We sell welding cells to small fabricators, and they keep asking for an arm that can get round a crowded fixture. I want a floor-mounted seven-axis arc welding arm: the torch stays on the seam while the elbow swings well out to either side. It carries 6 kg at the tool and reaches 1,427 mm from its vertical axis to the wrist centre. A 10 kg wire feeder rides near the elbow. The last three axes, counted outwards, have to hold load moments of 11.8, 9.8 and 5.9 N m. It should cover at least 300° round its base. Give me 160°/s or better on the big axes, 350°/s or better in the wrist, and ±0.1 mm repeatability.

Keep it under 200 kg so a normal shop hoist can place it, and the forearm no more than 160 mm across so it fits between clamps. It bolts to our floor plates with four M16 on a 300 mm square, and torches mount on an ISO 9409-1-40-4-M6 flange. Our cabinet holds the amplifiers and stop circuit. It supplies three-phase 200 V and can feed 3,600 W of motors in total. Expect welding dust, spatter and 0 to 45 °C. Shielding gas has to reach the arm without a hose that winds round the base as it swings. If the power drops, the arm must stay where it is, and after a holiday shutdown it must still know its position.

We'll build about 400 a year. We're a foundry with a machine shop, and we can't heat-treat light-alloy castings, so don't count on that strength.

## Design

**What loads the arm**

The worst pose is straight out and level. The payload, taken at the flange, then pulls 6 × 9.81 × 1.37 m = 81 N m about the shoulder, and the feeder 98 × 0.69 m = 68 N m. With the arm's own estimated weight the shoulder holds about 500 N m. By the same estimate the elbow, and the roll axis described below, each hold less than 150 N m. At 1,267 mm from the shoulder, 0.1 mm is only 16 arc seconds, so the main joints need reducers with almost no backlash.

**Design decisions**

1. **The seventh axis rolls the lower arm.** A floor track would also free the pose, but it takes floor space and moves the whole robot. A roll joint (J7) between shoulder and elbow, turning ±90°, swings the elbow aside directly.

2. **Link lengths come from the reach.** The shoulder stands 160 mm out from J1, the lower arm is 605 and the forearm 650, set 125 above the elbow axis. Straight out, that gives 160 + 605 + √(650² + 125²) = 1,427 mm. With no offset, the elbow's drive would sit across the forearm's axis, where the wrist's wires must pass.

3. **Hollow drives where the arm twists, solid ones where it bends.** J1 turns 340° and J7 180°, and an outside cable loop would have to wrap round their drums. Both get a hollow 33:1 cycloidal reducer, with the motor beside it on a 28:100 gear pair, 118:1 in all. J2 and J3 have coaxial 126:1 cycloidal units with the motor straight behind, and cable loops outside.

4. **The 3,600 W go where the weight is.** J1 to J3 and J7 get 800, 1,300, 500 and 650 W; J4 to J6 get 150, 100 and 100 W.
   - J2: 6.2 N m × 126 × 0.8 = 625 N m from the motor. Its reducer lasts at 573 N m at 5 rpm, but only 412 at 15 rpm.
   - J3: 245 N m against less than 150.
   - J7: 290 N m against less than 150.
   - At 210°/s J2's motor turns 35 × 126 = 4,410 rpm, below its 5,000.

5. **The wrist motors lie crosswise in the forearm.** At the wrist itself they would widen the fork. They sit 186 and 264 mm behind J5 and drive the wrist by belts under the side covers. J4 to J6 use strain wave units. J6 is driven through a cross shaft and mitre gears, so bending J5 also turns J6's train, and the controller must correct for it.

6. **Iron below, aluminium above.** The base is grey iron, since it never moves. The turret is ductile iron, because it carries the shoulder and takes J2's stop blows. The links beyond are A356, used as cast; their stresses must still be worked out. Hardened washers spread the J2 case screws' 11.5 kN to 146 MPa, but the alloy yields near 85: they must be widened, or the preload shown to last. Friction in that joint holds 16 × 11.5 kN × 0.0725 m × 0.15 = 2,000 N m, against a drive peak of 1,020 and the brake's 1,640.

7. **Stops meant to give way before the castings.** J1 has a 22 mm pin of tempered 42CrMo4 with a 14 mm neck, which meets a lug in the base. At 1,500 N m the force is 11.9 kN, 11 mm from the neck's root: about 490 MPa, of 750 available. In a full-speed crash the neck bends, and the pin is drawn out upwards and changed. J2, J3 and J7 stop on urethane buffers.

8. **Cables travel with the arm.** Under the base deck the trunk lies in one flat turn, so J1's twist spreads over 1,050 mm of wire. Acetal liners protect it inside J1 and J7. The outside loops run in thin wire-stiffened polyurethane sleeves, because corrugated conduit would not take their 45 mm inner bend. The forearm has its own harness, which unplugs behind the elbow's rear cover. A gas hose runs from the rear plate through J1 to a port on the turret.

9. **Position and pose survive a power cut.** Every motor has a spring-closed brake; J2's holds 13 × 126 = 1,640 N m. A 3.6 V battery in the base keeps the encoders' turn counts. A second plug lets the new pack go on before the old one comes off.

10. **Dust stays out of the gears.** V-rings cover the gaps at J1 and J7. O-rings, lip seals and liquid gasket close the gear chambers, which hold soft NLGI 00 grease that still flows in the cold.

**Making**

- Links: sand cast and machined. Their cored rooms would not leave a die, and 400 sets suit patterns. Castings have 1.2° draft, basic walls of 9 mm in iron and 7 in aluminium, and mostly 3 mm of stock on machined faces.
- Flat covers and motor plates: laser-cut steel, bent where needed.
- Shafts, tubes, stop pin and tool flange: turned from bar.
- Centre gears and pinions: 16MnCr5, hobbed and case-hardened.
- Bought: motors, reducers, belts, bearings, seals, mitre gears and connectors.

**Assembly and service**

1. Fit the J1 reducer in the turret, lower it onto the base and bolt it from below. Add the J1 motor, the J2 drive and the stop pin.
2. Join the lower arm's halves through two sloping windows, then hang it on J2.
3. Bolt the J3 reducer to the arm, slide the elbow over it, and drive the carrier screws through the motor's seat.
4. Build the wrist into the forearm and bolt the forearm to its sleeve.
5. Thread the harnesses, fit the wrist motors, tension the belts, grease and close.
6. Zero the axes with a two-pin gauge. Lift the arm by two eye bolts in the turret and one in the elbow.

**Check against the brief**

- Reach 1,427 mm: met.
- 6 kg with the 10 kg feeder: met for holding and at welding speed, 500 N m against J2's 573. Sustained fast work at full stretch exceeds the reducer's 412 N m and shortens its life. That stays open: the buyer must say how often it happens, or J2 needs a larger reducer. The tilting loads on the reducers' own bearings are still to be checked with their supplier.
- Wrist moments: met, 16, 15 and 11 N m against 11.8, 9.8 and 5.9.
- Elbow to either side: met, J7 turns ±90°.
- Sweep 300°: met, 340°.
- Speeds: met, 180 to 210°/s on the big axes and 420 to 620 in the wrist.
- Repeatability ±0.1 mm: to be tested. J1's gear backlash alone gives 0.15 / 75 / 33 × 1,427 = 0.09 mm of play, nearly half of the 0.2 mm band.
- Mass under 200 kg: met by calculation, 178 kg.
- Forearm within 160 mm: met, 136, or 140 over one screw head on the sleeve.
- Floor pattern, tool flange, 200 V and 3,600 W: met, four M16 on 300 mm, four M6 on a 40 mm circle, and 200 V motors totalling 3,600 W.
- Gas without a hose round the base: met as far as the turret's port, where the welding set's own hose takes over.
- Holding on power loss: met by the brakes' ratings, J2's 1,640 N m against 500 and J3's 378 against 150. Position after a holiday: met, 7.2 Ah / 1 mA = 300 days. Battery life is to be tested.
- Dust, spatter and 0 to 45 °C: to be tested. The loops' sleeves first need a spatter cover, which isn't in the model yet.

**Weak spots still open**

- The cable loops bend tightly, so their sleeves are inspected at each service; flex life is to be tested.
- A full-speed crash crushes the urethane buffers; the force then left for the castings is to be calculated.
- The wrist axes have no hard stops; only the controller limits them. J4 needs one to protect its wires, unless the buyer's cabinet has a safety-rated limit.
- Thick places in the lower arm, elbow and forearm castings may hold voids, so the first ones are X-rayed.

design.py (build123d, millimetres) builds the pieces and their assembly, and ends with product, the parts list, where each made piece names the folder of its shop programs. Its other words: bodies: what moves as one, the first standing still; joins: how the copies of a body hold; joints: a tree, each at 0 in the pose drawn; couples: gears, screws, belts and cables; order: each copy with the way it comes from, and how far; show: about six seconds of the product at work; stands: false if it is held, hung or bolted down; mounted: what a wall, door or bench holds; yearly: how many are made in a year; spec: the ratings, loads, sizes and flows of such a product; drives: what moves each axis; tools: tool points with their payload; harnesses: wires and cables with their ends, holds and runs, cut to length; tolerances: datums, sizes and fits that matter, by piece. Part 1 of 5:

FILE: design.py
"""Seven-axis arc welding robot: 6 kg payload, 1427 mm reach, 178 kg."""
import math
from functools import cache
from typing import NamedTuple

from build123d import *


class On(NamedTuple):
    """A flat face: the way it looks, and its coordinate. Places on it are (x, y), (x, z) or (y, z).
    A slanted face is given as it lies once the piece is turned by tilt."""
    way: str
    at: float
    tilt: tuple = (0, 0, 0)

    @property
    def sign(self):
        return 1 if self.way[0] == "+" else -1

    def up(self, height):
        return self._replace(at=self.at + self.sign * height)

    def plane(self):
        flat = {"X": Plane.YZ.offset(self.at), "Y": Plane.XZ.offset(-self.at), "Z": Plane.XY.offset(self.at)}[self.way[1]]
        return Plane(Rot(*self.tilt).inverse() * flat.location)

    def place(self, u=0, v=0):
        """A place on the face, with z pointing out of it."""
        return self.plane().location * Pos(u, v) * Rot(0 if self.way in ("+X", "-Y", "+Z") else 180, 0, 0)

    def lay(self, thickness):
        """Where a flat piece goes that lies on the face."""
        return (self if self.way in ("+X", "-Y", "+Z") else self.up(thickness)).plane().location


class Facing(NamedTuple):
    """A machined flat: what stands within the outline, up to rise above the face, is cut away."""
    on: On
    outline: list
    rise: float = 4


class Seat(NamedTuple):
    """A round seat with its floor on the face. A fit has a lead-in at its mouth; an island stays as a spigot."""
    on: On
    d: float
    rise: float
    points: list = [(0, 0)]
    fit: bool = False
    island: float = 0


class Holes(NamedTuple):
    """Holes that go in from the face: drilled, tapped (coarse, unless a fine pitch is given), reamed on the mill, or jig reamed to the bottom."""
    on: On
    points: list
    d: float
    depth: float
    kind: str = "tapped"
    fine: float = 0

    @property
    def pitch(self):
        return self.fine or PITCH.get(self.d, 0)


class Motor(NamedTuple):
    watts: int
    torque: float
    side: float
    corner: float
    pilot: float
    circle: float
    screw: int
    flange: float
    stator: float
    brake: float
    encoder: float
    encoder_d: float
    rotor_d: float
    rotor: float
    shaft_d: float
    shaft: float
    grams: tuple

    @property
    def small(self):
        return self.shaft_d == SMALL_SHAFT


class Reducer(NamedTuple):
    torque: tuple  # N m: lasting at 5 rpm, lasting at 15 rpm, and at starts and stops
    ratio: int
    length: float
    carrier: float
    body: float
    flange: float
    flange_from: float
    flange_to: float
    bore: float
    case_screw: int
    case_holes: list
    case_pins: list
    carrier_holes: list
    dowel: tuple
    deck: float  # of the casting, under the carrier screws
    grams: tuple


def ring(d, count, start=0.0, centre=(0, 0)):
    """Places evenly spaced on a circle."""
    turns = [math.radians(start + 360 * k / count) for k in range(count)]
    return [(centre[0] + d / 2 * math.cos(a), centre[1] + d / 2 * math.sin(a)) for a in turns]


def grid(us, vs):
    return [(u, v) for u in us for v in vs]


# An outline is a row of circles (u, v, radius), anticlockwise, joined by their tangents; a negative radius is hollow.
def oblong(u0, u1, v0, v1, r):
    return [(u0 + r, v0 + r, r), (u1 - r, v0 + r, r), (u1 - r, v1 - r, r), (u0 + r, v1 - r, r)]


def about(centre, width, height, r):
    return oblong(centre[0] - width / 2, centre[0] + width / 2, centre[1] - height / 2, centre[1] + height / 2, r)


def inset(outline, by):
    return [(u, v, r - by) for u, v, r in outline]


def both_sides(half):
    """The whole of an outline that is symmetric about v = 0, from its lower half."""
    return half + [(u, -v, r) for u, v, r in reversed(half) if v]


# ---------------------------------------------------------------- axes and pose
J2_OUT, J2_HIGH = 160, 430
LOWER_ARM, ELBOW_OFFSET, FOREARM, WRIST = 605, 125, 650, 100
SWING, LEAN, RISE = 96, 30, 41  # turret from the base's front, lower arm back from upright, forearm above level
BASE = Rot(0, 0, -SWING)
TURRET = Location()
ARM = Pos(J2_OUT, 0, J2_HIGH) * Rot(0, -LEAN, 0)
ELBOW = ARM * Pos(0, 0, LOWER_ARM) * Rot(0, LEAN - RISE, 0) * Pos(0, 0, ELBOW_OFFSET)
HAND = ELBOW * Pos(FOREARM, 0, 0) * Rot(0, RISE, 0)
J2, J3_ON_ARM, J3, J5 = (J2_OUT, J2_HIGH), (0, LOWER_ARM), (0, -ELBOW_OFFSET), (FOREARM, 0)

# ---------------------------------------------------------------- shop sizes
DRAFT = math.tan(math.radians(1.2))
STOCK, LEAD_IN, SHEET, PLATE = 3, 0.6, 2, 4
M4_WASHER, M6_WASHER, M10_WASHER = (4.3, 9, 0.8), (6.4, 18, 1.6), (10.5, 18, 1.6)  # ISO 7089, ISO 7093, ISO 7092
# Each earth lug lies on a toothed washer that bites into the bare metal, under a plain washer and a spring washer; the joint is sealed with contact grease
TOOTHED_WASHER, SPRING_WASHER = (4.3, 8, 0.5), (4.1, 7.6, 0.9)
CARRIER_DOWEL, FOREARM_DOWEL = (8, 20), (5, 16)  # ISO 2338
DIAMOND_LAND, DIAMOND_PINNED = 2.2, ("J1", "J7", "J2")  # a diamond pin clocks these carriers and leaves the centring to their registers
# Each axis has a reamed hole on both sides of its gap; the two pins of the zeroing gauge enter them only with the axis at zero.
ZERO_PIN = (5, 7)
IRON_WALL, ALLOY_WALL = 9, 7
PITCH = {3: 0.5, 4: 0.7, 5: 0.8, 6: 1, 8: 1.25, 10: 1.5, 12: 1.75, 16: 2, 20: 1.5}
CLEAR = {3: 3.4, 4: 4.5, 5: 5.5, 6: 6.6, 8: 9, 10: 11, 12: 13.5, 16: 18}
CAP_HEAD = {3: (5.5, 2.5), 4: (7, 3), 5: (8.5, 4), 6: (10, 5), 8: (13, 6), 10: (16, 8), 16: (24, 14)}  # ISO 4762: head, key

# ---------------------------------------------------------------- drives
J1_MOTOR = Motor(800, 3.8, 100, 14, 80, 100, 6, 10, 76, 22, 28, 76, 58, 40, 16, 29.5, (2500, 1050, 750, 200))
J2_MOTOR = Motor(1300, 6.2, 130, 18, 110, 145, 8, 12, 80, 62, 22, 80, 70, 42, 16, 29.5, (4700, 1550, 1700, 250))
J7_MOTOR = J1_MOTOR._replace(watts=650, torque=3.1, rotor=34, grams=(2350, 950, 750, 200))
J3_MOTOR = J1_MOTOR._replace(watts=500, torque=2.4, stator=72, brake=50, encoder=20, rotor=28, grams=(2100, 800, 900, 200))
WRIST_MOTOR = Motor(100, 0.32, 40, 3, 30, 46, 4, 6, 44, 26, 21, 37, 20, 28, 8, 14, (290, 90, 150, 50))
J4_MOTOR = WRIST_MOTOR._replace(watts=150, torque=0.48, stator=56, rotor=40, grams=(370, 120, 150, 50))
CARRIER_RING = ring(124, 10, 18)  # eight screws; the grease way lies on +y, the dowel on -y
HOLLOW = Reducer((681, 490, 1225), 33, 70, 160, 182, 222, 26, 48, 54, 8, ring(206, 12, 15), [], [p for p in CARRIER_RING if abs(p[0]) > 1], CARRIER_RING[7], 16, (6200, 7700, 700))  # J1 and J7
J2_GEAR = Reducer((573, 412, 1029), 126, 66, 118, 130, 159, 30, 50, 30, 6, ring(145, 16, 11.25), ring(145, 2, 90), ring(84, 9, 30), ring(84, 9, 10)[0], 16, (2000, 4400, 180))
J3_GEAR = Reducer((341, 245, 612), 126, 62, 94, 110, 133, 26, 44, 30, 5, ring(122, 16, 11.25), ring(122, 2, 90), ring(60, 6, 30), (30, 0), 14, (1450, 2450, 170))
CARRIER_STANDS = 6  # out of its case
# J2's case screws carry captive hardened washers down their deep counterbores, and are drawn to 11.5 kN: 146 MPa on the aluminium.
# J3's go in from the elbow's side, through the reducer's steel flange and 17 deep into blind threads in the ear, and are drawn to 8 kN
# Friction then holds 2000 and 1170 N m, twice the drives' peaks. Two spring pins in each joint take out the holes' play, and alone hold 1800 and 1070 N m, more than the brakes give.
CASE_WASHER, CASE_SCREW_LENGTH, EAR_THREAD = (12, 1.6), 60, 19  # ISO 10673; the screws take hold before the spring pins meet the case, and draw them in
CASE_PIN = {6: (6, 28), 5: (5, 24)}  # by the screws' thread: ISO 8752
# The five gear chambers (J1, J2, J7, J3 and the wrist) are blasted clean and primed, and take NLGI 00 grease from a nipple while the drain beyond the gears is open.
# The wrist's gets 100 cm3, two thirds of its room, and is run warm before it is plugged: the air above the grease keeps it under the 0.5 bar that its shaft seal bears.
# O-rings seal motors, reducer cases and the bevel cartridge; carriers, cable tubes and the J5 output are bedded in liquid gasket.
GREASE_PORT, CORD, CORD_SEAT, V_RING_SQUEEZE = 11, 1.5, 1.15, 1.2
DRAIN, DRAIN_WAY, GREASE_WAY = 10, 9, CARRIER_RING[2]
MODULE, GEAR_TEETH, PINION_TEETH, BACKLASH = 1.5, 100, 28, 0.15
MOTOR_AT = (-MODULE * (GEAR_TEETH + PINION_TEETH) / 2, 0)
J1_LEVEL, J7_LEVEL, DECK, DECK_BORE = 56, 248, HOLLOW.deck, 92  # the carriers' faces, and the decks under them
# heights above a hollow reducer's carrier face
GEAR_FROM, GEAR_TO, CHAMBER, MOTOR_LEVEL, SEAL_TO, TUBE_TO = 75, 87, 90, 104, 110, 118
GEAR_HOLES, GEAR_PILOT, INPUT_FLANGE = ring(92, 6), 60, 104  # the screws pass outside the gear's bearing, which is pressed on first
GEAR_BEARING, TUBE_SEAL = (60, 78, 10), (50, 72, 8)
# The reducer sets the centre gear's height, so its bearing's outer ring slides, short of the seat's floor; a wave washer takes up the stack's 0.5 either way with 70 to 150 N.
GEAR_FLOAT, WAVE_WASHER, WAVES, WAVE_PRESS = 1.6, (72, 77.5, 0.5), 6, 0.1
GEAR_SEAT = GEAR_BEARING[2] + GEAR_FLOAT
TUBE_BORE, TUBE_FLANGE, TUBE_FLANGE_T, TUBE_HOLES = 45, 76, 4, ring(66, 4, 45)
# An acetal liner with rounded mouths keeps the wires off each steel tube. It is free to turn with them, between its collar and a circlip.
LINER_BORE, LINER_PLAY, LINER_COLLAR, LINER_TAIL, LINER_MOUTHS = 39, 0.3, (49, 5), 4, (2, 4)
CIRCLIP, CIRCLIP_GROOVE = (1.75, 4.7, 6.7), (42.5, 1.85)  # DIN 471 45: thickness, back, lugs; diameter, width
SHAFT_SHOULDER, PINION_LENGTH, PINION_FACE, PINION_HUB = 4, 26, 14, 28
KEY, KEYWAY, KEY_LENGTH, KEY_AT = 5, 2.3, 18, 17  # DIN 6885 A
MOTOR_SEAT = about(MOTOR_AT, 111, 111, 32)
BELT_PITCH, BELT_WIDTH = 3, 6
J4_BELT, J5_BELT, J6_BELT = (44, 32, 78), (24, 24, 148), (24, 24, 200)  # teeth: driven pulley, motor pulley, belt
PULLEY_HUB, PULLEY_FACE, PULLEY_FLANGE, PULLEY_SEAT, PULLEY_WEB = 6, 7.5, 1, 9, 3
SMALL_SHAFT, SHAFT_FLAT, PLAY, SLIP = 8, 0.5, 0.06, 0.03
# Each ball bearing has one ring pressed and the other a sliding fit, so that no pressing force crosses its balls.
PRESS, BEARING_GRIP, BEARING_SLIDE, BEARING_FLOAT = 0.02, 0.01, 0.02, 0.5  # interference in a casting and on steel, play of a sliding ring, and the end play of a bearing that only steadies
BELT_MIDDLE = PULLEY_HUB + PULLEY_FLANGE + PULLEY_FACE / 2
WAVE_RATIO = {"J4": 50, "J5": 80, "J6": 50}
MITRE_MODULE, MITRE_TEETH, MITRE_FACE, MITRE_BACK, MITRE_SCREW = 1, 20, 4.5, 21, 16.5
MITRE_KEY, MITRE_KEY_AT, MITRE_KEYWAY = (2, 8, 1.2), 15, 1  # DIN 6885 A: width, length, depth in the shaft
SHIM = (8, 14, 1)  # DIN 988; the one behind each mitre gear is chosen from 0.8 to 1.2 for 0.05 to 0.1 of backlash

# ---------------------------------------------------------------- grease nipple DIN 71412 A M8 x 1
GREASE_NIPPLE_D = 8  # thread, major diameter
GREASE_NIPPLE_DEEP = 5.5  # length of the thread
GREASE_NIPPLE_AF = 9  # hexagon, across flats
GREASE_NIPPLE_BODY = 3  # height of the hexagon
GREASE_NIPPLE_ANGLE = 0  # the head's lean from the thread's axis
GREASE_NIPPLE_Z = 3  # height at which the head's axis leaves the thread's
GREASE_NIPPLE_OUT = 0  # along the head's axis to its foot
GREASE_NIPPLE_HEAD = 6.5  # diameter of the head's bead, which the coupler grips

# ---------------------------------------------------------------- cable ways
CONDUIT, CONDUIT_WAY, CLAMP, CLAMP_SPAN = 36, 46, (72, 48, 16), 58
ENCODER_CABLE, GAS_HOSE, WRIST_BUNDLE, BATTERY_BUNDLE, TONGUE = 3.2, (6, 4), 7.2, 3.6, (10, 24)
TRUNK = {"base": 16.6, "turret": 16.6, "arm root": 12.2, "arm head": 12, "elbow": 11}  # across, where it is tied in each link
BRACKET_HOLES, BRACKET_WIDE, BRACKET_FOOT, BRACKET_LEG = [(-7, -4), (7, -4)], 24, (-10, 10), 33
BRACKET_PAD, TIE_HIGH, TIE_SPAN = 33, 20.5, 15  # a bracket's seat is its face, its middle and its turn
GLAND, HOLDER_GRIP, SOCKET_BACK, INPUT_GEAR = (8, 21), 8, 16, 86
GAS_FRONT, GAS_BACK, GAS_THREAD, GAS_PLUG = 11, 18, 13.2, (9.7, 8)  # G1/4 outside, Rc1/8 inside

# ---------------------------------------------------------------- base; its front is +x
BASE_R, BASE_BORE, BASE_UNDER, BASE_TOP = 158, 146, On("-Z", 6), On("+Z", 147)
SEAL_GAP, SEAL_SPIGOT, J1_SEAL, J7_SEAL = 8, 5, 304, 222
ANCHORS, FOOT_TOP = grid((-150, 150), (-150, 150)), On("+Z", 26)
FOOT = both_sides([(125, -46, 8), (209, -27, 8), (231, -11, 8)])
FOOT_PAD = both_sides([(181, -4, 8), (197, -20, 8), (210, -20, 8), (227, -9, 8)])
DATUM, DATUM_PAD = On("+X", 164), oblong(140, 167, -25, 25, 4)
LOCATING_HOLES = ring(370, 2, 45)  # for two 10 mm dowels in the floor plate
STOP_LUG, STOP_LUG_TOP = both_sides([(-151, -22, 3), (-132, -24, -14), (-119, -7, 3)]), 100  # its haunches run into the drum's wall
J1_DRAIN = (On("-Y", -160.4), (0, J1_LEVEL - DECK / 2))
BOX_STUDS, BOX_STUD = [(on, (-250, 36)) for on in (On("+Y", 107.5), On("-Y", -107.5))], (10, 20, 8)  # for a cable guard: across flats, height, thread
BOX, BOX_TOP, BOX_REAR = oblong(-305, -100, -108, 108, 12), 140, On("-X", -300)
BOX_WINDOW, BOX_PLATE, BOX_SCREWS = oblong(-85, 85, 20, 121, 5), oblong(-100, 100, 9, 130, 6), grid((-93, 93), (18, 70, 122))
BATTERY_BOX, BATTERY_RIM = oblong(-282, -190, -94, 94, 12), On("+Z", 166)
BATTERY_SCREWS, BATTERY_AT, BATTERY_FLOOR = grid((-272, -200), (-84, 84)), (-236, -28), On("+Z", 138)
BATTERY_HOLES = [(BATTERY_AT[0], BATTERY_AT[1] + v) for v in (-34, 34)]
BATTERY_CLIP, BATTERY_WAY = (-256, 6), about((-246, 56), 36, 40, 12)
BOTTOM_PLATE = both_sides([(-288, -96, 10), (-130, -126, -20), (0, 0, 158)])
BOTTOM_SCREWS = ring(302, 4)[:2] + ring(302, 4)[3:] + grid((-288, -150), (-98, 98))
BASE_BRACKET = (On("-Z", J1_LEVEL - DECK + 4), (-105, -77), 215)
SOCKETS, SOCKET_FLANGE, SOCKET_CUT, SOCKET_HOLES = [(-65, 70), (1, 70)], (43, 93), (35, 65), grid((-16, 16), (-41.5, 41.5))  # size 10 B; a hood is 57 over its levers
BOARD, BOARD_AT, BOARD_HOLES, STANDOFF = (60, 72, 1.6), (52, 82), grid((-26, 26), (-32, 32)), 10
EARTH_AT, GAS_INLET = (44, 29), (68, 32)
ENCODER_CORES = [("+5V", "red"), ("{}_SD+", "blue"), ("VBAT", "orange"), ("{}_SD-", "violet"), ("GND", "black"), ("GND", "brown"), ("SCREEN", "green")]  # three twisted pairs and the drain wire
ENCODER_PINS = 8
ENCODER_PLUGS = {"J2": ("J1", "J2", "J7", "J3"), "J3": ("J4", "J5", "J6")}  # the board's sockets, and their axes
SIGNAL_PINS = ["J1_SD+", "J6_SD-", "J1_SD-", "J6_SD+", "J2_SD+", "J5_SD-", "J2_SD-", "J5_SD+", "J7_SD+", "J4_SD-", "J7_SD-", "J4_SD+", "J3_SD+", "GND", "J3_SD-", "GND", "GND", "GND", "+5V_IN", "+5V_IN"]

# ---------------------------------------------------------------- turret
DISC_R, DISC_TOP, POT_R = 164, 177, 114
DISC_UNDER = On("-Z", BASE_TOP.at + SEAL_GAP)
DISC = [(0, 0, DISC_R), (150, -44, 30), (151.5, 0, 30)]
TURRET_BOX = [(-170, -76, 12), (60, -76, 12), (90, 0, 15), (75, 70, 25), (-45, 70, 60), (-150, 58, 32), (-134, 0, 60)]
TURRET_BOX_FOOT = [(-128, -76, 12), *TURRET_BOX[1:5], (-116, 52, 32), (-102, 0, 60)]
TURRET_FLOOR = [(-110, -76, 12), *TURRET_BOX[1:5], (-120, 28, 42), (-120, -26, 42)]
TURRET_RIM, TURRET_RIM_TO = On("+Z", 282), -20
TURRET_WINDOW = [(-154, -58, 12), (-50, -58, 12), (-50, 96, 12), (-146, 54, 20), (-146, 0, 30)]
TURRET_LID = [(-170, -76, 11), (-108, -105, -18), (-77, -154, 11), (-33, -154, 11), (-33, 116, 11), (-48, 70, 58), (-150, 58, 31), (-134, 0, 59)]
TURRET_LID_SCREWS = [(-175, -58), (-77, -152), (-31, -84), (-31, 116), (-168, 72)]
TURRET_LID_T, DOME_R, DOME_HIGH = 4, 66, 12
LIFTING_HOLES = [(-56, -135), (-56, 112)]  # for two M12 eye bolts, DIN 580; hexagon screws close them at work
ELBOW_LIFTING_HOLE = (44, -51)  # for an M10 eye bolt in the feeder pad; it ends blind in the middle of the cable bracket's rib
SIDE_BOX = [(-78, 185, 12), (58, 187, 14), (118, 228, 13), (105, 275, 13), (56, 292, 16), (16, 282, 24), (-30, 311, -22), (-78, 276, 12)]
SIDE_PLATE = [(-78, 185, 9), (58, 187, 11), (118, 228, 10), (104, 274, 9), (56, 292, 13), (16, 282, 21), (-26, 306, -25), (-78, 272, 9)]
SIDE_RIM, SIDE_SCREWS, GAS_PORT = On("-Y", -168), [(-79, 269), (34, 295), (117, 228), (-79, 184)], (-60, 254)
TURRET_CLAMP, TURRET_CLAMP_ANGLE = (77, 265), 62
BLANK_RIM, BLANK_PLATE, BLANK_SCREWS = On("-Y", -91), oblong(-178, -118, 199, 279, 6), grid((-170, -126), (207, 271))
SHOULDER_R = 87
UPRIGHT = [(10, 164, 10), (147, 164, 10), (*J2, SHOULDER_R + 1.5), (-12, 388, -85), (0, 288, 14)]
UPRIGHT_Y = (-70, 12)
J2_MOTOR_FACE, J2_CARRIER = On("+Y", 9), On("-Y", -22)
J2_LUG = [(104, 214, 7), (171.5, 231.5, 7), (147, 268, 7), (96, 270, 7)]
J2_LUG_CORE, J2_LUG_CORE_Y = [(104, 223, 4), (157, 237, 4), (142, 259, 4), (100, 260, 4)], (-130, -72)  # leaves the lug walls of 12
J2_NIPPLE, NIPPLE_GUARD = (On("+Z", J2_HIGH + SHOULDER_R + 4), (J2_OUT, J2_CARRIER.at + DECK / 2)), 11
J1_NIPPLE = (On("+Z", J1_LEVEL + MOTOR_LEVEL), (-56, 64))
STEP_R, STEP_UNDER = 143, 140
# J1's stop pin is borne to within 4 of the base's lug. At 1500 N m its shank sees 150 MPa and its neck 490, of the steel's 750; in a crash at full speed the neck bends, before the lug breaks.
# It stands in a through bore behind the upright: with its set screw backed out of the groove, it is drawn out upward with its sleeve, to be checked or changed on the standing robot.
STOP_PIN_ANGLE, STOP_PIN_OUT, STOP_PIN_D, STOP_SLEEVE = 15, 126, 22, (14, 20, 20)
J1_STOP = (On("-Z", J1_LEVEL + HOLLOW.flange_to), ring(2 * STOP_PIN_OUT, 1, STOP_PIN_ANGLE)[0])
STOP_BOSS_TOP, STOP_LOCK, STOP_GROOVE, STOP_LOCK_SCREW = 200, (On("+Y", 54), (J1_STOP[1][0], 190)), (18, 8.4), (8, 12)
STOP_PIN_SUNK = STOP_BOSS_TOP + 1 - J1_STOP[0].at
TURRET_GLAND, TURRET_BRACKET = (On("+Z", 283), (58, 68)), (On("-Y", -122), (14, 207), 0)

# ---------------------------------------------------------------- lower arm: z runs from J2 to J3
ROOT = [(0, 0, 84), (150, 122, -94), (43, 236, 13), (-99, 236, 13), (-12, 100, 100)]
ROOT_RIM, ROOT_FACE, ROOT_RAMP = On("-Y", -169), -120, (-15, 146)
ROOT_RECESS = [(-4, -2, 56), (92, 84, -72), (12, 130, 10), (-56, 130, 10), (-36, 60, 34)]
ROOT_COVER, ROOT_SCREWS = oblong(-108, 52, 145, 243, 7), grid((-100, 44), (153, 234))
ROOT_HOLDER = (-6, 163)
ROOT_EARTH, ROOT_BRACKET, HEAD_BRACKET = (On("-Y", -100), (-88, 196)), (On("-Y", -80), (-6, 190), 0), (On("-Y", -48), (15, 413), 90)
DRUM_R, BOWL_UNDER, FACET = 118, 134, 91  # the facets lie at 45 degrees, this far from J2
FACETS = [On("-Z", FACET, (0, 45, 0)), On("+Z", -FACET, (0, 135, 0))]
FACET_COVER = [(107, -60, 8), (210, -60, 8), (224, -38, 8), (224, 38, 8), (178, 85, 8), (122, 82, 8), (107, 52, 8)]
FACET_WINDOW = both_sides([(121, -55, 8), (159, -55, 8), (174, -40, -8), (193, -24, 8)])  # four J7 carrier screws go straight up through it
FACET_SCREWS = [(106, -36), (106, 36), (174, -40), (174, 40)]
FACET_BUTTONS = grid((211,), (-33, 0, 33))
# The buffers bear their drive's peak torque with the arm's weight, and stop a jogged arm. A crash at full speed crushes them, and they are screwed out and replaced.
BUFFER, LARGE_BUFFER = (25, 20, 6, 10), (40, 30, 8, 14)  # diameter, height; the stud's thread and length
J2_BUFFER = (On("+X", 76), (-128, 158))
# The large buffer stands on a lug cast in line with the root's rear wall, and meets the back of the turret's upright squarely, on a lever of 129
J2_REAR_BUFFER = (On("-Z", 68, (0, -15, 0)), (-129, -45))
REAR_LUG = [(-120, 112, 6), (-89, 103.5, 6), (-89, 121, 6), (-111, 121, 6)]
REAR_LUG_FOOT, REAR_LUG_Y = [(-120, 112, 7), (-78, 100.5, 7), (-78, 146, 7), (-86, 146, 7)], (-84, -21)
STOP_BLOCK, STOP_SEAT, STOP_HIGH = oblong(-30, 20, -158, -122, 2), On("+Z", 251), 36
STOP_SINK, STOP_FACES = STOP_SEAT.up(24), [On("+X", 20), On("-X", -30)]
STOP_SCREWS, STOP_PAD, DOG_LEVEL, DOG_ANGLES = [(-17, -148), (7, -148)], -138, 273, (24, 152)
STOP_DOWEL, STOP_DOWEL_GRIP, STOP_DOWEL_AT = (12, 24), 0.03, (-5, STOP_PAD)  # ISO 8734, under each stop block in line with its buffers: it takes the blow, and the screws only hold the block down
DOG, DOG_PAD, DOG_SUNK = (22, 18, 4), 32, 4  # diameter, length, counterbore; each dog stands in a bored seat, which takes the blow
HEAD = [(-66, 361, 13), (43, 361, 13), (18, 483, 13), (-66, 483, 13)]
HEAD_RIM, HEAD_SCREWS, HEAD_HOLDER = On("-Y", -143), [(18, 483), (-66, 483), (-66, 361), (42, 361)], (-24, 463)
# The head's flank runs in one sweep from the J7 drum up to the ear, between two smooth sections: height, and points all round.
FLANK = {240: [(-152, 0), (-134, -50), (-103, -96), (-79, -143), (-48, -196), (35, -196), (81, -143), (110, -95), (135, -48),
               (145, 0), (134, 55), (103, 103), (55, 132), (0, 143), (-56, 134), (-104, 104), (-139, 57)],
         530: [(-86, 0), (-85, -48), (-82, -96), (-79, -143), (-58, -196), (2, -196), (22, -143), (25, -95), (28, -48),
               (30, 0), (28, 24), (19, 39), (2, 45), (-20, 46), (-46, 46), (-70, 42), (-83, 26)]}
FLANK_TOP, HEAD_CHIN, CHIN_R = 494, 346, 24  # the flank's flat top; the underside of the cable box, and its cove into the drum
MOTOR_BLOCK = both_sides([(-158, 0, 32), (-175, -52, 12), (-148, -70, 14), (-38, -70, 14), (-52, 0, 30)])
MOTOR_BLOCK_UNDER, HEAD_TOP = 300, On("+Z", 514)
HEAD_WINDOW = oblong(-166, -38, -57, 70, 12)
HEAD_LID = [(-158, 0, 31), (-175, -52, 11), (-148, -70, 13), (-112, -75, 8), (-96, -68, -8), (-33, -52, 8), (-38, 70, 13), (-148, 70, 13), (-175, 52, 11)]
HEAD_LID_SCREWS = [(-86, 77), (-176, 48), (-176, -48), (-118, -74)]
EAR, EAR_NECK = [(-52, 460, 10), (-25, 460, 10), (*J3_ON_ARM, 72), (-62, 586, 30), (-74, 556, 20)], (36, 44)  # its neck's radii, behind and in front
EAR_FACE, EAR_FLOOR, EAR_BACK, EAR_RAMP = -100, -94, -68, (640, 480)
EAR_RECESS = [(-44, 506, 8), (-6, 506, 8), (66, 512, -62), (*J3_ON_ARM, 44), (-32, 580, 16)]
J3_BUFFER = (On("+X", 44), (-94, 516))
HEAD_STOP_SEAT, J3_REAR_BUFFER = On("+Y", 85), (HEAD_TOP, (-146, 107))  # on a stop block behind the head; it meets a lug on the elbow's far side
J7_NIPPLE = (On("+X", 107), (0, J7_LEVEL + 76))
J7_DRAIN = (On("+Y", DRUM_R), (0, J7_LEVEL - DECK / 2))
J7_ZERO, J3_ZERO_TILT = On("+X", DRUM_R, (0, 0, 45)), (0, -40, 0)

# ---------------------------------------------------------------- elbow and forearm: x runs along J4
ELBOW_SIDE = [(56, -44, 18), (124, -48, 14), (124, 60, 14), (-70, 60, 14), (-70, 31, 14), (-16, -4, 22)]
ELBOW_RIM, ELBOW_SCREWS = On("-Y", -143), [(126, 62), (126, -50), (-72, 62), (-72, 30)]
ELBOW_CLAMP, ELBOW_CLAMP_ANGLE = (26, -16), 65
ELBOW_FAR, ELBOW_REAR, ELBOW_NOSE = 62, On("-X", -93), On("+X", 160)
NOSE_PLUG = (On("-Z", -70), (153, 0))  # screws close the threads for the welding set: here, in the feeder pad and in the sleeve
J4_BOX, J4_BOX_Y = oblong(-120, 62, -56, 58, 12), (-61, 93)
ELBOW_WINDOW = oblong(-55, 87, -49.5, 51.5, 30)
ELBOW_LID = [(-51, -45, 9), (83, -44, 9), (83, 46, 9), (-51, 47, 9)]
ELBOW_LID_SCREWS, ELBOW_GLAND = [(u, v) for u, v, _ in ELBOW_LID], (On("+Y", 96), (-8, 26))
WEB, WEB_Y = [(*J3, 76), (92, -90, 28), (112, -40, 16), (-52, 30, 16)], (-62, 13)
J3_MOTOR_FACE, J3_CARRIER = On("+Y", 10), On("-Y", -20)
J3_NIPPLE = (On("-X", -74), (J3_CARRIER.at + DECK / 2, -ELBOW_OFFSET))
FEEDER_PAD, FEEDER_TOP, FEEDER_HOLES = oblong(8, 80, 60, 90, 6), On("+Z", 86), grid((19, 69), (-115, -15))
ELBOW_BRACKET = (On("-Y", -56), (44, 44), 180)
PLUG_SEAT, PLUG_PAD = (On("-Y", -40), (-50, 51)), 26  # for the plate that carries the forearm's two sockets
PLUG_SCREWS, ELBOW_PLUGS = ring(14, 2, 0, PLUG_SEAT[1]), {"power": ("Micro-Fit 2x6", (-61, 22), (7.3, 19.3)), "encoder": ("Micro-Fit 2x8", (-39, 22), (7.3, 25.3))}
FOLD_PAD = [(73, -70, 7), (113, -77.5, 7), (113, -57, 7), (73, -57, 7)]
# The lug for J3's rear buffer spreads to a foot that reaches the thick corners of the box
STRETCH_LUG, STRETCH_LUG_FOOT = oblong(-104, -78, -8, 24, 6), oblong(-104, -36, -44, 46, 6)
J4_SEAT, J4_CASE, J4_HOLES = On("-X", 60), (80, 10, 64, 22), ring(72, 8, 22.5)  # flange and body: diameter, length
J4_OUTPUT, J4_OUTPUT_D, J4_OUTPUT_HOLES, J4_INPUT = 85, 50, ring(35, 8), (25, 19, 29)  # input: outside, bore, its end
J4_BEARING, J4_BEARING_AT, J4_SHAFT_BORE, J4_SHAFT_HOLES = (70, 90, 10), 138, 46, ring(58, 8, 22.5)
J4_POSTS, J4_PULLEY_AT = On("-X", 28), 29
SLEEVE_R, SLEEVE_FROM, SLEEVE_TO, SLEEVE_WALL, SLEEVE_PILOT = 68, 162, 252, 12, 104
SLEEVE_HOLES, SLEEVE_PLUG, SLEEVE_PLUG_ANGLE = ring(120, 6), 206, 140
SLEEVE_DOWEL = (0, 60)
FOREARM_FLANGE, NECK_R = 12, 52
FOREARM_SIDE = both_sides([(266, -34, 8), (300, -103, -60), (348, -8, 40), (*J5, 47.5)])
FOREARM_RIM, FOREARM_HALF, FORK_GAP, SCOOP_GAP, SCOOP_R = 54, 67, 32.5, 46.5, 114
FOREARM_COVER = both_sides([(309, -29, 14), (348, -8, 38), (*J5, 46)])
FOREARM_SCREWS = [(FOREARM + 41.5, 0)] + [(x, s * z) for x, z in ((305, 35), (414, 39.5), (566, 39.5)) for s in (-1, 1)]
COVER_SEAT, COVER_WALL = 5, 3.5
LEDGE, PULLEY_AT = 41, 46  # the motor plates' faces and the pulleys' hubs, from the middle
MOTOR_PLATE, MOTOR_PLATE_SLOTS, J4_PLATE_SLOTS = (82, 44), grid((-32, 32), (-15, 15)), grid((0,), (-29, 29))
FOREARM_CLIP, CLIP = (On("+Y", -5), (327, 0)), (12, 1.2, 12)

# ---------------------------------------------------------------- wrist: the flange looks along -z
WRIST_R, WRIST_HALF, NOSE_R, NOSE = 45, 31, 43, On("-Z", -81)
J5_SEAT, J5_CASE, J5_HOLES = 39, (72, 6, 56, 12), ring(64, 8, 22.5)
J5_OUTPUT, J5_OUTPUT_D, J5_OUTPUT_HOLES, J5_WALL = 23, 40, ring(25, 6), 7
SUPPORT_BEARING, SUPPORT_AT, SHAFT_BEARING = (50, 65, 7), 36, (8, 19, 6)
SHAFT_SEAL, SHAFT_SEAL_AT, SEAL_SHOULDER = (8, 16, 7), 36, (13, 2)  # between the cross shaft's bearings, its lip toward the gears; shoulder: bore, width
CARTRIDGE_PILOT, CARTRIDGE_TO, CARTRIDGE_HOLES = 34, 45, ring(44, 4, 45)
WRIST_NIPPLE, WRIST_DRAIN = (On("-X", -WRIST_R - 0.5), (0, 0)), (On("+Z", WRIST_R + 0.5), (0, 0))
J6_CASE, J6_HOLES, J6_OUTPUT, J6_OUTPUT_D, J6_OUTPUT_HOLES = (90, 10, 56, 35), ring(76, 8, 22.5), 88, 64, ring(57, 8, 22.5)
FLANGE_PILOT, FLANGE_RECESS, FLANGE_HOLES, FLANGE_PIN, FLANGE_DISC = 50, 25, ring(40, 4, 45), (20, 0), 3  # ISO 9409-1-40-4-M6; the pilot stands 6 clear of the disc's screw heads


def belt_span(teeth):
    """The distance between the pulleys at which a belt is taut."""
    driven, driver, belt = (count * BELT_PITCH for count in teeth)
    free = (belt - (driven + driver) / 2) / 4
    return free + math.sqrt(free ** 2 - ((driven - driver) / math.tau) ** 2 / 2)


def shifted(points, by):
    return [(u + by[0], v + by[1]) for u, v in points]


def rear_stop(buffer, face):
    """Where a stop block, its dowel and its screws lie on the lower arm's far side, so that one of its faces carries the buffer."""
    place = Plane((*buffer[1], buffer[0].at), (0, 0, -1), (0, 1, 0)).location * Pos(-face.at, -STOP_PAD, -DOG_LEVEL)
    return place, *((p.X, p.Z) for p in ((place * Pos(*hole)).position for hole in (STOP_DOWEL_AT, *STOP_SCREWS)))


J4_MOTOR_AT, J5_MOTOR_AT, J6_MOTOR_AT = (belt_span(J4_BELT), 0), (FOREARM - belt_span(J5_BELT), 0), (FOREARM - belt_span(J6_BELT), 0)
J2_JOINT, J3_JOINT = On("+Y", J2_CARRIER.at - J2_GEAR.flange_to), On("+Y", J3_CARRIER.at - J3_GEAR.flange_to)
J2_SCREW_SEAT, J2_DRAIN = On("-Y", -112), (On("-Y", ROOT_FACE + 4), (8, -26))
J3_DRAIN = (On("-Y", EAR_FLOOR), (-30, LOWER_ARM - 5))  # behind the cable loop
DOG_SEATS = [On("+X", DRUM_R + 6, (0, 0, -angle)) for angle in DOG_ANGLES]
HEAD_STOP, HEAD_STOP_DOWEL, *HEAD_STOP_SCREWS = rear_stop(J3_REAR_BUFFER, STOP_FACES[1])
# These holes let condensation run down, and take the studs that clamp the castings on the mill.
BASE_DRAINS = Holes(On("+Z", J1_LEVEL + 5), ring(256, 6), CLEAR[8], 20, "drilled")
TURRET_DRAINS = Holes(On("+Z", J1_LEVEL + MOTOR_LEVEL + 4), [(-112, -63), (-118, 64), (-86, 86)], CLEAR[8], 26, "drilled")
HEAD_DRAINS = Holes(On("+Z", MOTOR_BLOCK_UNDER + ALLOY_WALL + 1), grid((-157,), (-38, 46)), CLEAR[6], ALLOY_WALL + 2, "drilled")
ALL_OVER, FACET_FACE = oblong(-900, 900, -900, 900, 40), oblong(10, 350, -68.5, 200, 32)


# ---------------------------------------------------------------- what is machined on each casting
def dowel_hole(on, centre, dowel, grip=0):
    return Holes(on, [centre], dowel[0] - grip, dowel[1] / 2, "reamed")


def zero_hole(on, centre):
    return Holes(on, [centre], *ZERO_PIN, "jig reamed")


def j3_zero_hole(centre, r, y):
    axis = (Rot(*J3_ZERO_TILT) * Pos(centre[0], y, centre[1])).position
    return zero_hole(On("+X", axis.X + r, J3_ZERO_TILT), (y, axis.Z))


def drain_port(on, centre):
    return Holes(on, [centre], DRAIN, GREASE_PORT + 2, fine=1)


def deck_cuts(level, rise, drain):
    """The seat of a hollow reducer's carrier. Spent grease comes down through the carrier, and leaves by a drilling in the deck."""
    deck, side = On("+Z", level), drain[0].sign
    return {
        "carrier seat": Seat(deck, HOLLOW.carrier, rise, fit=True),
        "carrier holes": Holes(deck, HOLLOW.carrier_holes, CLEAR[10], DECK + STOCK + 1, "drilled"),
        "dowel hole": dowel_hole(deck, (0, side * HOLLOW.dowel[1]), CARRIER_DOWEL),
        "grease way": Holes(deck, [(0, side * GREASE_WAY[1])], 7, DECK / 2, "drilled"),
        "deck drain port": drain_port(*drain),
        "deck drain way": Holes(drain[0], [drain[1]], DRAIN_WAY, abs(drain[0].at) - GREASE_WAY[1] + 4, "drilled"),
    }


def sealed_seat(name, face, d, depth, centre=(0, 0)):
    """A register, with a recess for an O-ring at its mouth."""
    return {name + " O-ring": Seat(face.up(-CORD_SEAT), d + 1 + 2 * CORD, CORD_SEAT, [centre]), name: Seat(face.up(-depth), d, depth - CORD_SEAT, [centre], fit=True)}


def hollow_drive_cuts(level):
    flange, motor = On("-Z", level + HOLLOW.flange_to), On("+Z", level + MOTOR_LEVEL)
    return {
        **sealed_seat("reducer seat", flange, HOLLOW.body, 24),
        "bearing seat": Seat(On("-Z", level + CHAMBER + GEAR_SEAT), GEAR_BEARING[1] + BEARING_SLIDE, GEAR_SEAT, fit=True),
        "tube seal seat": Seat(On("-Z", level + SEAL_TO), TUBE_SEAL[1], SEAL_TO - CHAMBER - GEAR_SEAT, fit=True),
        "reducer holes": Holes(flange, HOLLOW.case_holes, 8, 20),
        "motor seat": Facing(motor, MOTOR_SEAT),
        **sealed_seat("motor pilot", motor, J1_MOTOR.pilot, 4, MOTOR_AT),
        "motor holes": Holes(motor, ring(J1_MOTOR.circle, 4, 45, MOTOR_AT), 6, 12),
    }


def coaxial_drive_cuts(centre, carrier, face, reducer, motor):
    bolts, heads = shifted(reducer.carrier_holes, centre), On("+Y", carrier.at + reducer.deck)
    return {
        "carrier seat": Seat(carrier, reducer.carrier, 3.5, [centre], fit=True),
        **sealed_seat("side motor pilot", face, motor.pilot, 4, centre),
        "carrier counterbores": Seat(heads, M10_WASHER[1] + 1, face.at - heads.at - 4, bolts),
        "carrier holes": Holes(heads, bolts, CLEAR[10], reducer.deck + 5, "drilled"),
        "dowel hole": dowel_hole(carrier, *shifted([reducer.dowel], centre), CARRIER_DOWEL),
        "side motor holes": Holes(face, ring(motor.circle, 4, 45, centre), motor.screw, 2 * motor.screw),
    }


def arm_end_cuts(centre, joint, reducer, drain):
    pin, pin_length = CASE_PIN[reducer.case_screw]
    return {
        **sealed_seat("case seat", joint, reducer.body, 20, centre),
        "case pin holes": Holes(joint, shifted(reducer.case_pins, centre), pin, pin_length / 2, "drilled"),
        "drain port": drain_port(*drain),
    }


def holder_cuts(rim, centre):
    seat = rim.up(-CLAMP[1])
    return {"holder seat": Facing(seat, about(centre, CLAMP[0] + 8, CLAMP[2] + 4, 5.5)), "holder holes": Holes(seat, ring(CLAMP_SPAN, 2, 0, centre), 5, 14)}


def bracket_place(on, centre, turn):
    return on.place(*centre) * Rot(0, 0, turn)


def bracket_cuts(on, centre, turn):
    holes = [on.plane().to_local_coords((bracket_place(on, centre, turn) * Pos(*p)).position) for p in BRACKET_HOLES]
    return {"bracket seat": Seat(on, BRACKET_PAD, 3, [centre]), "bracket holes": Holes(on, [(p.X, p.Y) for p in holes], 4, 10)}


def port_cuts(name, on, centre, face, thread, depth, rise=3, fine=0):
    return {name + " seat": Seat(on, face, rise, [centre]), name + " hole": Holes(on, [centre], thread, depth, fine=fine)}


def grease_cuts(name, on, centre, depth, face, rise=3):
    """An M8 x 1 port for a nipple, drilled on into the gear chamber."""
    return port_cuts(name, on, centre, face, 8, GREASE_PORT, rise, fine=1) | {name + " way": Holes(on, [centre], 7, depth, "drilled")}


def dog_cuts(name, on):
    centre = (0, DOG_LEVEL)
    return {name + " pad": Seat(on.up(DOG_SUNK), DOG_PAD + 4, 3, [centre]), name + " seat": Seat(on, DOG[0], DOG_SUNK, [centre]), name + " hole": Holes(on, [centre], 8, 15)}


BASE_CUTS = {
    "foot pads": Facing(On("-Z", 0), ALL_OVER),
    "underside": Seat(BASE_UNDER, 2 * BASE_R + 24, 4),
    "box underside": Facing(BASE_UNDER, oblong(-340, -100, -112, 112, 32)),
    "bolt face": Seat(On("-Z", J1_LEVEL - DECK), 170, 4),
    "bottom plate holes": Holes(BASE_UNDER, BOTTOM_SCREWS, 4, 10),
    **bracket_cuts(*BASE_BRACKET),
    "top": Seat(BASE_TOP.up(SEAL_SPIGOT), 2 * BASE_R + 14, 4),
    "dust seal seat": Seat(BASE_TOP, 2 * BASE_R + 14, SEAL_SPIGOT, island=J1_SEAL),
    **deck_cuts(J1_LEVEL, 4, J1_DRAIN),
    "datum face": Facing(DATUM, oblong(-30, 30, 0, 24, 1)),
    "locating holes": Holes(On("-Z", 0), LOCATING_HOLES, 10, 14, "reamed"),
    "J1 zero": zero_hole(On("+X", BASE_R + 0.5), (0, 139)),
    **{f"stud hole {k}": Holes(on, [at], 6, 12) for k, (on, at) in enumerate(BOX_STUDS, 1)},
    "anchor seats": Seat(FOOT_TOP, 36, 3, ANCHORS),
    "anchor holes": Holes(On("-Z", 0), ANCHORS, CLEAR[16], FOOT_TOP.at + 3, "drilled"),
    "battery rim": Facing(BATTERY_RIM, ALL_OVER),
    "battery lid holes": Holes(BATTERY_RIM, BATTERY_SCREWS, 5, 10),
    "battery seat": Facing(BATTERY_FLOOR, about((BATTERY_AT[0], BATTERY_AT[1] + 6), 62, 100, 6.5), 3),
    "battery holes": Holes(BATTERY_FLOOR, [*BATTERY_HOLES, BATTERY_CLIP], 4, 10),
    "rear face": Facing(BOX_REAR, ALL_OVER, 6),
    "connector plate holes": Holes(BOX_REAR, BOX_SCREWS, 5, 10),
}
TURRET_CUTS = {
    "reducer face": Facing(On("-Z", J1_LEVEL + HOLLOW.flange_to), ALL_OVER),
    "seal track": Seat(DISC_UNDER, 400, 4, island=2 * STEP_R + 2),
    **hollow_drive_cuts(J1_LEVEL),
    "stop pin hole": Holes(J1_STOP[0], [J1_STOP[1]], STOP_PIN_D, STOP_PIN_SUNK, "reamed"),
    "stop lock hole": Holes(STOP_LOCK[0], [STOP_LOCK[1]], STOP_LOCK_SCREW[0], STOP_LOCK_SCREW[1] + 3),
    "J1 zero": zero_hole(On("+X", 181.5), (0, 164)),
    "J2 zero": zero_hole(On("+X", J2_OUT + SHOULDER_R + 1), (-36, J2_HIGH)),
    "top rim": Facing(TURRET_RIM, oblong(-280, TURRET_RIM_TO, -260, 220, 32), 12),
    "top cover holes": Holes(TURRET_RIM, TURRET_LID_SCREWS, 5, 12),
    "lifting holes": Holes(TURRET_RIM, LIFTING_HOLES, 12, 24),
    **port_cuts("gland", *TURRET_GLAND, 32, 20, 15),
    **port_cuts("J1 nipple", *J1_NIPPLE, 14, 8, 17, 4, fine=1),
    **grease_cuts("J2 nipple", *J2_NIPPLE, 72, 18, NIPPLE_GUARD + 1),
    "side rim": Facing(SIDE_RIM, ALL_OVER),
    "side cover holes": Holes(SIDE_RIM, SIDE_SCREWS, 5, 10),
    **bracket_cuts(*TURRET_BRACKET),
    "blank rim": Facing(BLANK_RIM, oblong(-280, -114, 183, 380, 32), 3.5),
    "blank holes": Holes(BLANK_RIM, BLANK_SCREWS, 5, 10),
    "side motor face": Facing(J2_MOTOR_FACE, oblong(-20, 340, 340, 600, 32)),
    **coaxial_drive_cuts(J2, J2_CARRIER, J2_MOTOR_FACE, J2_GEAR, J2_MOTOR),
}

ROOT_CUTS = {
    "side rim": Facing(ROOT_RIM, ALL_OVER),
    "cover holes": Holes(ROOT_RIM, ROOT_SCREWS, 5, 10),
    **holder_cuts(ROOT_RIM, ROOT_HOLDER),
    "joint face": Seat(J2_JOINT, 2 * SHOULDER_R + 10, 4),
    **arm_end_cuts((0, 0), J2_JOINT, J2_GEAR, J2_DRAIN),
    "case counterbores": Seat(J2_SCREW_SEAT, CASE_WASHER[0] + 0.5, 48, J2_GEAR.case_holes),
    "case holes": Holes(J2_SCREW_SEAT, J2_GEAR.case_holes, CLEAR[J2_GEAR.case_screw], J2_JOINT.at - J2_SCREW_SEAT.at + STOCK + 1, "drilled"),
    "top": Facing(STOP_SEAT.up(SEAL_SPIGOT), ALL_OVER),
    "dust seal seat": Seat(STOP_SEAT, 346, SEAL_SPIGOT, island=J7_SEAL),
    **deck_cuts(J7_LEVEL, 3, J7_DRAIN),
    "bolt face": Seat(On("-Z", J7_LEVEL - DECK), 147, 4),
    "J2 zero": zero_hole(On("+X", 84), (-82, 0)),
    "J7 zero": zero_hole(J7_ZERO, (0, 242)),
    "stop holes": Holes(STOP_SEAT, STOP_SCREWS, 8, 18),
    "stop dowel hole": dowel_hole(STOP_SEAT, STOP_DOWEL_AT, STOP_DOWEL, STOP_DOWEL_GRIP),
    "front facet": Facing(FACETS[0], FACET_FACE, 9),
    "rear facet": Facing(FACETS[1], FACET_FACE, 9),
    "front facet holes": Holes(FACETS[0], FACET_SCREWS, 5, 12),
    "rear facet holes": Holes(FACETS[1], FACET_SCREWS, 5, 12),
    "front edge holes": Holes(FACETS[0], FACET_BUTTONS, 4, 12),
    "rear edge holes": Holes(FACETS[1], FACET_BUTTONS, 4, 12),
    **port_cuts("buffer", *J2_BUFFER, 34, 6, 12),
    **port_cuts("rear buffer", *J2_REAR_BUFFER, LARGE_BUFFER[0] + 4, 8, 16),
    **bracket_cuts(*ROOT_BRACKET),
    **port_cuts("earth", *ROOT_EARTH, 18, 4, 10),
}
HEAD_CUTS = {
    "side rim": Facing(HEAD_RIM, ALL_OVER),
    "cover holes": Holes(HEAD_RIM, HEAD_SCREWS, 5, 10),
    **holder_cuts(HEAD_RIM, HEAD_HOLDER),
    "joint face": Seat(J3_JOINT, 146, 4, [J3_ON_ARM]),
    **arm_end_cuts(J3_ON_ARM, J3_JOINT, J3_GEAR, J3_DRAIN),
    "case holes": Holes(J3_JOINT, shifted(J3_GEAR.case_holes, J3_ON_ARM), J3_GEAR.case_screw, EAR_THREAD),
    "seal track": Facing(On("-Z", STOP_SEAT.at + SEAL_GAP), ALL_OVER),
    "skirt": Seat(On("-Z", J7_LEVEL + HOLLOW.flange_to), HOLLOW.flange + 3, 38),
    "top rim": Facing(HEAD_TOP, oblong(-280, 60, J3_JOINT.at + STOCK + 0.5, 170, 32), 5),
    "rear top rim": Facing(HEAD_TOP, oblong(-280, -95, -170, 0, 32)),
    "lid holes": Holes(HEAD_TOP, HEAD_LID_SCREWS, 5, 11),
    **hollow_drive_cuts(J7_LEVEL),
    **port_cuts("buffer", *J3_BUFFER, 32, 6, 12, 6),
    **grease_cuts("J7 nipple", *J7_NIPPLE, 24, 16, 10),
    "stop seat": Facing(HEAD_STOP_SEAT, oblong(-280, -20, 420, 620, 32)),
    "stop holes": Holes(HEAD_STOP_SEAT, HEAD_STOP_SCREWS, 8, 22),
    "stop dowel hole": dowel_hole(HEAD_STOP_SEAT, HEAD_STOP_DOWEL, STOP_DOWEL, STOP_DOWEL_GRIP),
    **bracket_cuts(*HEAD_BRACKET),
    **dog_cuts("front dog", DOG_SEATS[0]),
    **dog_cuts("rear dog", DOG_SEATS[1]),
    "J7 zero": zero_hole(J7_ZERO, (0, 302)),
    "J3 zero": j3_zero_hole(J3_ON_ARM, 72.5, -76),
}
ELBOW_CUTS = {
    "side rim": Facing(ELBOW_RIM, ALL_OVER),
    "cover holes": Holes(ELBOW_RIM, ELBOW_SCREWS, 5, 10),
    "side motor face": Facing(J3_MOTOR_FACE, about(J3, 111, 111, 32)),
    **coaxial_drive_cuts(J3, J3_CARRIER, J3_MOTOR_FACE, J3_GEAR, J3_MOTOR),
    **port_cuts("gland", *ELBOW_GLAND, 38, 20, 14),
    "rear rim": Facing(ELBOW_REAR, ALL_OVER),
    "lid holes": Holes(ELBOW_REAR, ELBOW_LID_SCREWS, 5, 10),
    "reducer face": Seat(J4_SEAT, 92, 4),
    "reducer holes": Holes(J4_SEAT, J4_HOLES, 3, 7),
    "post faces": Seat(J4_POSTS, 18, 3, shifted(J4_PLATE_SLOTS, J4_MOTOR_AT)),
    "post holes": Holes(J4_POSTS, shifted(J4_PLATE_SLOTS, J4_MOTOR_AT), 4, 9),
    **grease_cuts("J3 nipple", *J3_NIPPLE, 60, 14),
    "nose": Facing(ELBOW_NOSE, ALL_OVER),
    "bearing seat": Seat(On("+X", J4_BEARING_AT), J4_BEARING[1] - PRESS, ELBOW_NOSE.at - J4_BEARING_AT, fit=True),
    "reducer seat": Seat(J4_SEAT.up(-17), J4_CASE[2], 17, fit=True),
    "feeder pad": Facing(FEEDER_TOP, ALL_OVER, 5),
    "feeder holes": Holes(FEEDER_TOP, FEEDER_HOLES, 6, 12),
    "nose plug hole": Holes(NOSE_PLUG[0], [NOSE_PLUG[1]], 5, 8),
    "lifting hole": Holes(FEEDER_TOP, [ELBOW_LIFTING_HOLE], 10, 19),
    **bracket_cuts(*ELBOW_BRACKET),
    "plug plate seat": Seat(PLUG_SEAT[0], PLUG_PAD, 3, [PLUG_SEAT[1]]),
    "plug plate holes": Holes(PLUG_SEAT[0], PLUG_SCREWS, 4, 9),
    "J3 zero": j3_zero_hole(J3, 75.5, -30),
    "J4 zero": zero_hole(On("-Y", -SLEEVE_R - 2), (ELBOW_NOSE.at - 5, 0))._replace(kind="reamed"),
}
FOREARM_CUTS = {
    "near rim": Facing(On("-Y", -FOREARM_RIM), oblong(280, 800, -99, 99, 32)),
    "far rim": Facing(On("+Y", FOREARM_RIM), oblong(280, 800, -99, 99, 32)),
    "near cover holes": Holes(On("-Y", -FOREARM_RIM), FOREARM_SCREWS, 4, 9),
    "far cover holes": Holes(On("+Y", FOREARM_RIM), FOREARM_SCREWS, 4, 9),
    "J6 plate seat": Facing(On("-Y", -LEDGE), about(J6_MOTOR_AT, MOTOR_PLATE[0] + 10, MOTOR_PLATE[1] + 4, 6.5)),
    "J5 plate seat": Facing(On("+Y", LEDGE), about(J5_MOTOR_AT, MOTOR_PLATE[0] + 10, MOTOR_PLATE[1] + 4, 6.5)),
    "J6 plate holes": Holes(On("-Y", -LEDGE), shifted(MOTOR_PLATE_SLOTS, J6_MOTOR_AT), 4, 9),
    "J5 plate holes": Holes(On("+Y", LEDGE), shifted(MOTOR_PLATE_SLOTS, J5_MOTOR_AT), 4, 9),
    **port_cuts("clip", *FOREARM_CLIP, 18, 4, 10),
    "reducer face": Seat(On("+Y", J5_SEAT), J5_CASE[0] + 2, FOREARM_RIM - J5_SEAT, [J5]),
    "reducer seat": Seat(On("+Y", J5_SEAT - 8), J5_CASE[2], 8, [J5], fit=True),
    "reducer holes": Holes(On("+Y", J5_SEAT), shifted(J5_HOLES, J5), 3, 8),
    "bearing seat": Seat(On("-Y", -SUPPORT_AT), SUPPORT_BEARING[1] - PRESS, 15, [J5], fit=True),
    "bearing shoulder": Seat(On("-Y", -WRIST_HALF), SUPPORT_BEARING[1] - 4, SUPPORT_AT - WRIST_HALF, [J5]),
    "spigot face": Facing(On("-X", SLEEVE_TO - 3), ALL_OVER),
    "flange face": Seat(On("-X", SLEEVE_TO), 2 * SLEEVE_R + 6, 3, island=SLEEVE_PILOT - PLAY),
    "flange holes": Holes(On("-X", SLEEVE_TO), SLEEVE_HOLES, CLEAR[6], FOREARM_FLANGE + 3, "drilled"),
    "dowel hole": Holes(On("-X", SLEEVE_TO), [SLEEVE_DOWEL], FOREARM_DOWEL[0], FOREARM_DOWEL[1] / 2 + 0.5, "reamed"),
    "J5 zero": zero_hole(On("+Z", WRIST_R + 0.5), (FOREARM, -40)),
    "flange back": Seat(On("+X", SLEEVE_TO + FOREARM_FLANGE), 2 * SLEEVE_R + 6, 4, island=2 * NECK_R),
}
WRIST_CUTS = {
    "near face": Seat(On("-Y", -WRIST_HALF), 96, 12),
    "far face": Seat(On("+Y", WRIST_HALF), 96, 12),
    **sealed_seat("cartridge seat", On("-Y", -WRIST_HALF), CARTRIDGE_PILOT, WRIST_HALF + J5_OUTPUT - J5_WALL),
    "cartridge holes": Holes(On("-Y", -WRIST_HALF), CARTRIDGE_HOLES, 3, 7),
    "case recess": Seat(On("+Y", J5_OUTPUT + 3), J5_CASE[2] + 2, WRIST_HALF - J5_OUTPUT - 3),
    "output seat": Seat(On("+Y", J5_OUTPUT), J5_OUTPUT_D, 3, fit=True),
    "output holes": Holes(On("+Y", J5_OUTPUT), J5_OUTPUT_HOLES, CLEAR[4], J5_WALL + 1, "drilled"),
    "nose": Facing(NOSE, ALL_OVER),
    **sealed_seat("reducer seat", NOSE, J6_CASE[2], J6_CASE[3] + 1),
    "reducer holes": Holes(NOSE, J6_HOLES, 4, 8),
    "nipple port": Holes(WRIST_NIPPLE[0], [WRIST_NIPPLE[1]], 8, GREASE_PORT, fine=1),
    "drain port": drain_port(*WRIST_DRAIN),
    "J5 zero": zero_hole(On("+X", WRIST_R + 0.5), (-25, 0)),
    "J6 zero": zero_hole(On("+X", NOSE_R + 1), (0, NOSE.at + 5)),  # its mate is the flange's pin hole
}
FOREARM_COVER_CUTS = {
    "rim": Facing(On("-Z", 0), ALL_OVER, 3),
    "screw seats": Seat(On("+Z", COVER_SEAT), 10.5, 9, FOREARM_SCREWS),
    "screw holes": Holes(On("+Z", COVER_SEAT), FOREARM_SCREWS, CLEAR[4], COVER_SEAT + 0.1, "drilled"),
}
TURRET_COVER_CUTS = {
    "rim": Facing(On("-Z", 0), ALL_OVER, 3),
    "screw seats": Seat(On("+Z", TURRET_LID_T), 12, 2, TURRET_LID_SCREWS),
    "screw holes": Holes(On("-Z", 0), TURRET_LID_SCREWS, CLEAR[5], TURRET_LID_T + 2, "drilled"),
    "eye bolt seats": Seat(On("+Z", TURRET_LID_T), 31, 2, LIFTING_HOLES),
    "eye bolt holes": Holes(On("-Z", 0), LIFTING_HOLES, CLEAR[12], TURRET_LID_T + 2, "drilled"),
}
SLEEVE_LENGTH = SLEEVE_TO - SLEEVE_FROM
SLEEVE_SIDE = On("+X", SLEEVE_R - 1, (0, 0, -SLEEVE_PLUG_ANGLE))
SLEEVE_CUTS = {
    "shaft holes": Holes(On("-Z", 3), J4_SHAFT_HOLES, CLEAR[5], SLEEVE_WALL, "drilled"),
    "screw face": Seat(On("+Z", SLEEVE_WALL), 72, 2),
    "forearm holes": Holes(On("+Z", SLEEVE_LENGTH), SLEEVE_HOLES, 6, 15),
    "dowel hole": dowel_hole(On("+Z", SLEEVE_LENGTH), SLEEVE_DOWEL, FOREARM_DOWEL),
    "J4 zero": zero_hole(On("-X", -SLEEVE_R), (0, 7)),
    **port_cuts("plug", SLEEVE_SIDE, (0, SLEEVE_PLUG - SLEEVE_FROM), 12, 5, 8, 2),
}


# ---------------------------------------------------------------- flat pieces: outline, thickness, holes by diameter, windows
def clamp_screws(centre, angle):
    return ring(CLAMP_SPAN, 2, angle - 90, centre)


def slots(points):
    return [[(u - 2, v, CLEAR[4] / 2), (u + 2, v, CLEAR[4] / 2)] for u, v in points]


class Flat(NamedTuple):
    outline: list
    thickness: float
    holes: dict
    windows: list = []
    tapped: dict = {}


SOCKET_SCREWS = [p for centre in SOCKETS for p in shifted(SOCKET_HOLES, centre)]
WRIST_MOTOR_HOLES, STANDOFF_D = ring(WRIST_MOTOR.circle, 2, 45), 4.2
TURRET_SIDE_COVER = Flat(SIDE_PLATE, SHEET, {CLEAR[5]: SIDE_SCREWS + clamp_screws(TURRET_CLAMP, TURRET_CLAMP_ANGLE), 13.5: [GAS_PORT]})
BLANKING_PLATE = Flat(BLANK_PLATE, SHEET, {CLEAR[5]: BLANK_SCREWS})
ROOT_SIDE_COVER = Flat(ROOT_COVER, SHEET, {CLEAR[5]: ROOT_SCREWS})
ROOT_WINDOW_COVER = Flat(FACET_COVER, SHEET, {CLEAR[5]: FACET_SCREWS, CLEAR[4]: FACET_BUTTONS})
HEAD_SIDE_COVER = Flat(inset(HEAD, 3.5), SHEET, {CLEAR[5]: HEAD_SCREWS})
HEAD_TOP_COVER = Flat(HEAD_LID, SHEET, {CLEAR[5]: HEAD_LID_SCREWS})
ELBOW_SIDE_COVER = Flat(inset(ELBOW_SIDE, 2), SHEET, {CLEAR[5]: ELBOW_SCREWS + clamp_screws(ELBOW_CLAMP, ELBOW_CLAMP_ANGLE)})
ELBOW_REAR_COVER = Flat(ELBOW_LID, SHEET, {CLEAR[5]: ELBOW_LID_SCREWS})
BATTERY_LID = Flat(inset(BATTERY_BOX, 1.5), SHEET, {CLEAR[5]: BATTERY_SCREWS})
BASE_BOTTOM_COVER = Flat(BOTTOM_PLATE, SHEET, {CLEAR[4]: BOTTOM_SCREWS})
CONNECTOR_PLATE = Flat(BOX_PLATE, PLATE, {CLEAR[5]: BOX_SCREWS, STANDOFF_D: shifted(BOARD_HOLES, BOARD_AT), 13.5: [GAS_INLET]},
                       [about(centre, *SOCKET_CUT, 3) for centre in SOCKETS], {4: SOCKET_SCREWS + [EARTH_AT]})
WRIST_MOTOR_PLATE = Flat(about((0, 0), *MOTOR_PLATE, 5), PLATE, {WRIST_MOTOR.pilot + 0.3: [(0, 0)]}, slots(MOTOR_PLATE_SLOTS), {4: WRIST_MOTOR_HOLES})
PLUG_PLATE = Flat([(-68, 8, 4), (-32, 8, 4), (-32, 36, 4), (*PLUG_SEAT[1], PLUG_PAD / 2 - 0.5), (-68, 36, 4)], SHEET, {CLEAR[4]: PLUG_SCREWS},
                  [about(centre, *size, 0.2) for _, centre, size in ELBOW_PLUGS.values()])  # the sockets' ears snap into its windows
BRACKET_SLOTS = [about(p, *size, 1) for turn, size in ((90, (7, 3)), (0, (3, 7))) for p in ring(TIE_SPAN, 2, turn, (0, TIE_HIGH))]  # for a cable tie, with the trunk across the leg or along it
TONGUE_AT = WRIST_BUNDLE / 2 - J4_MOTOR_AT[0]
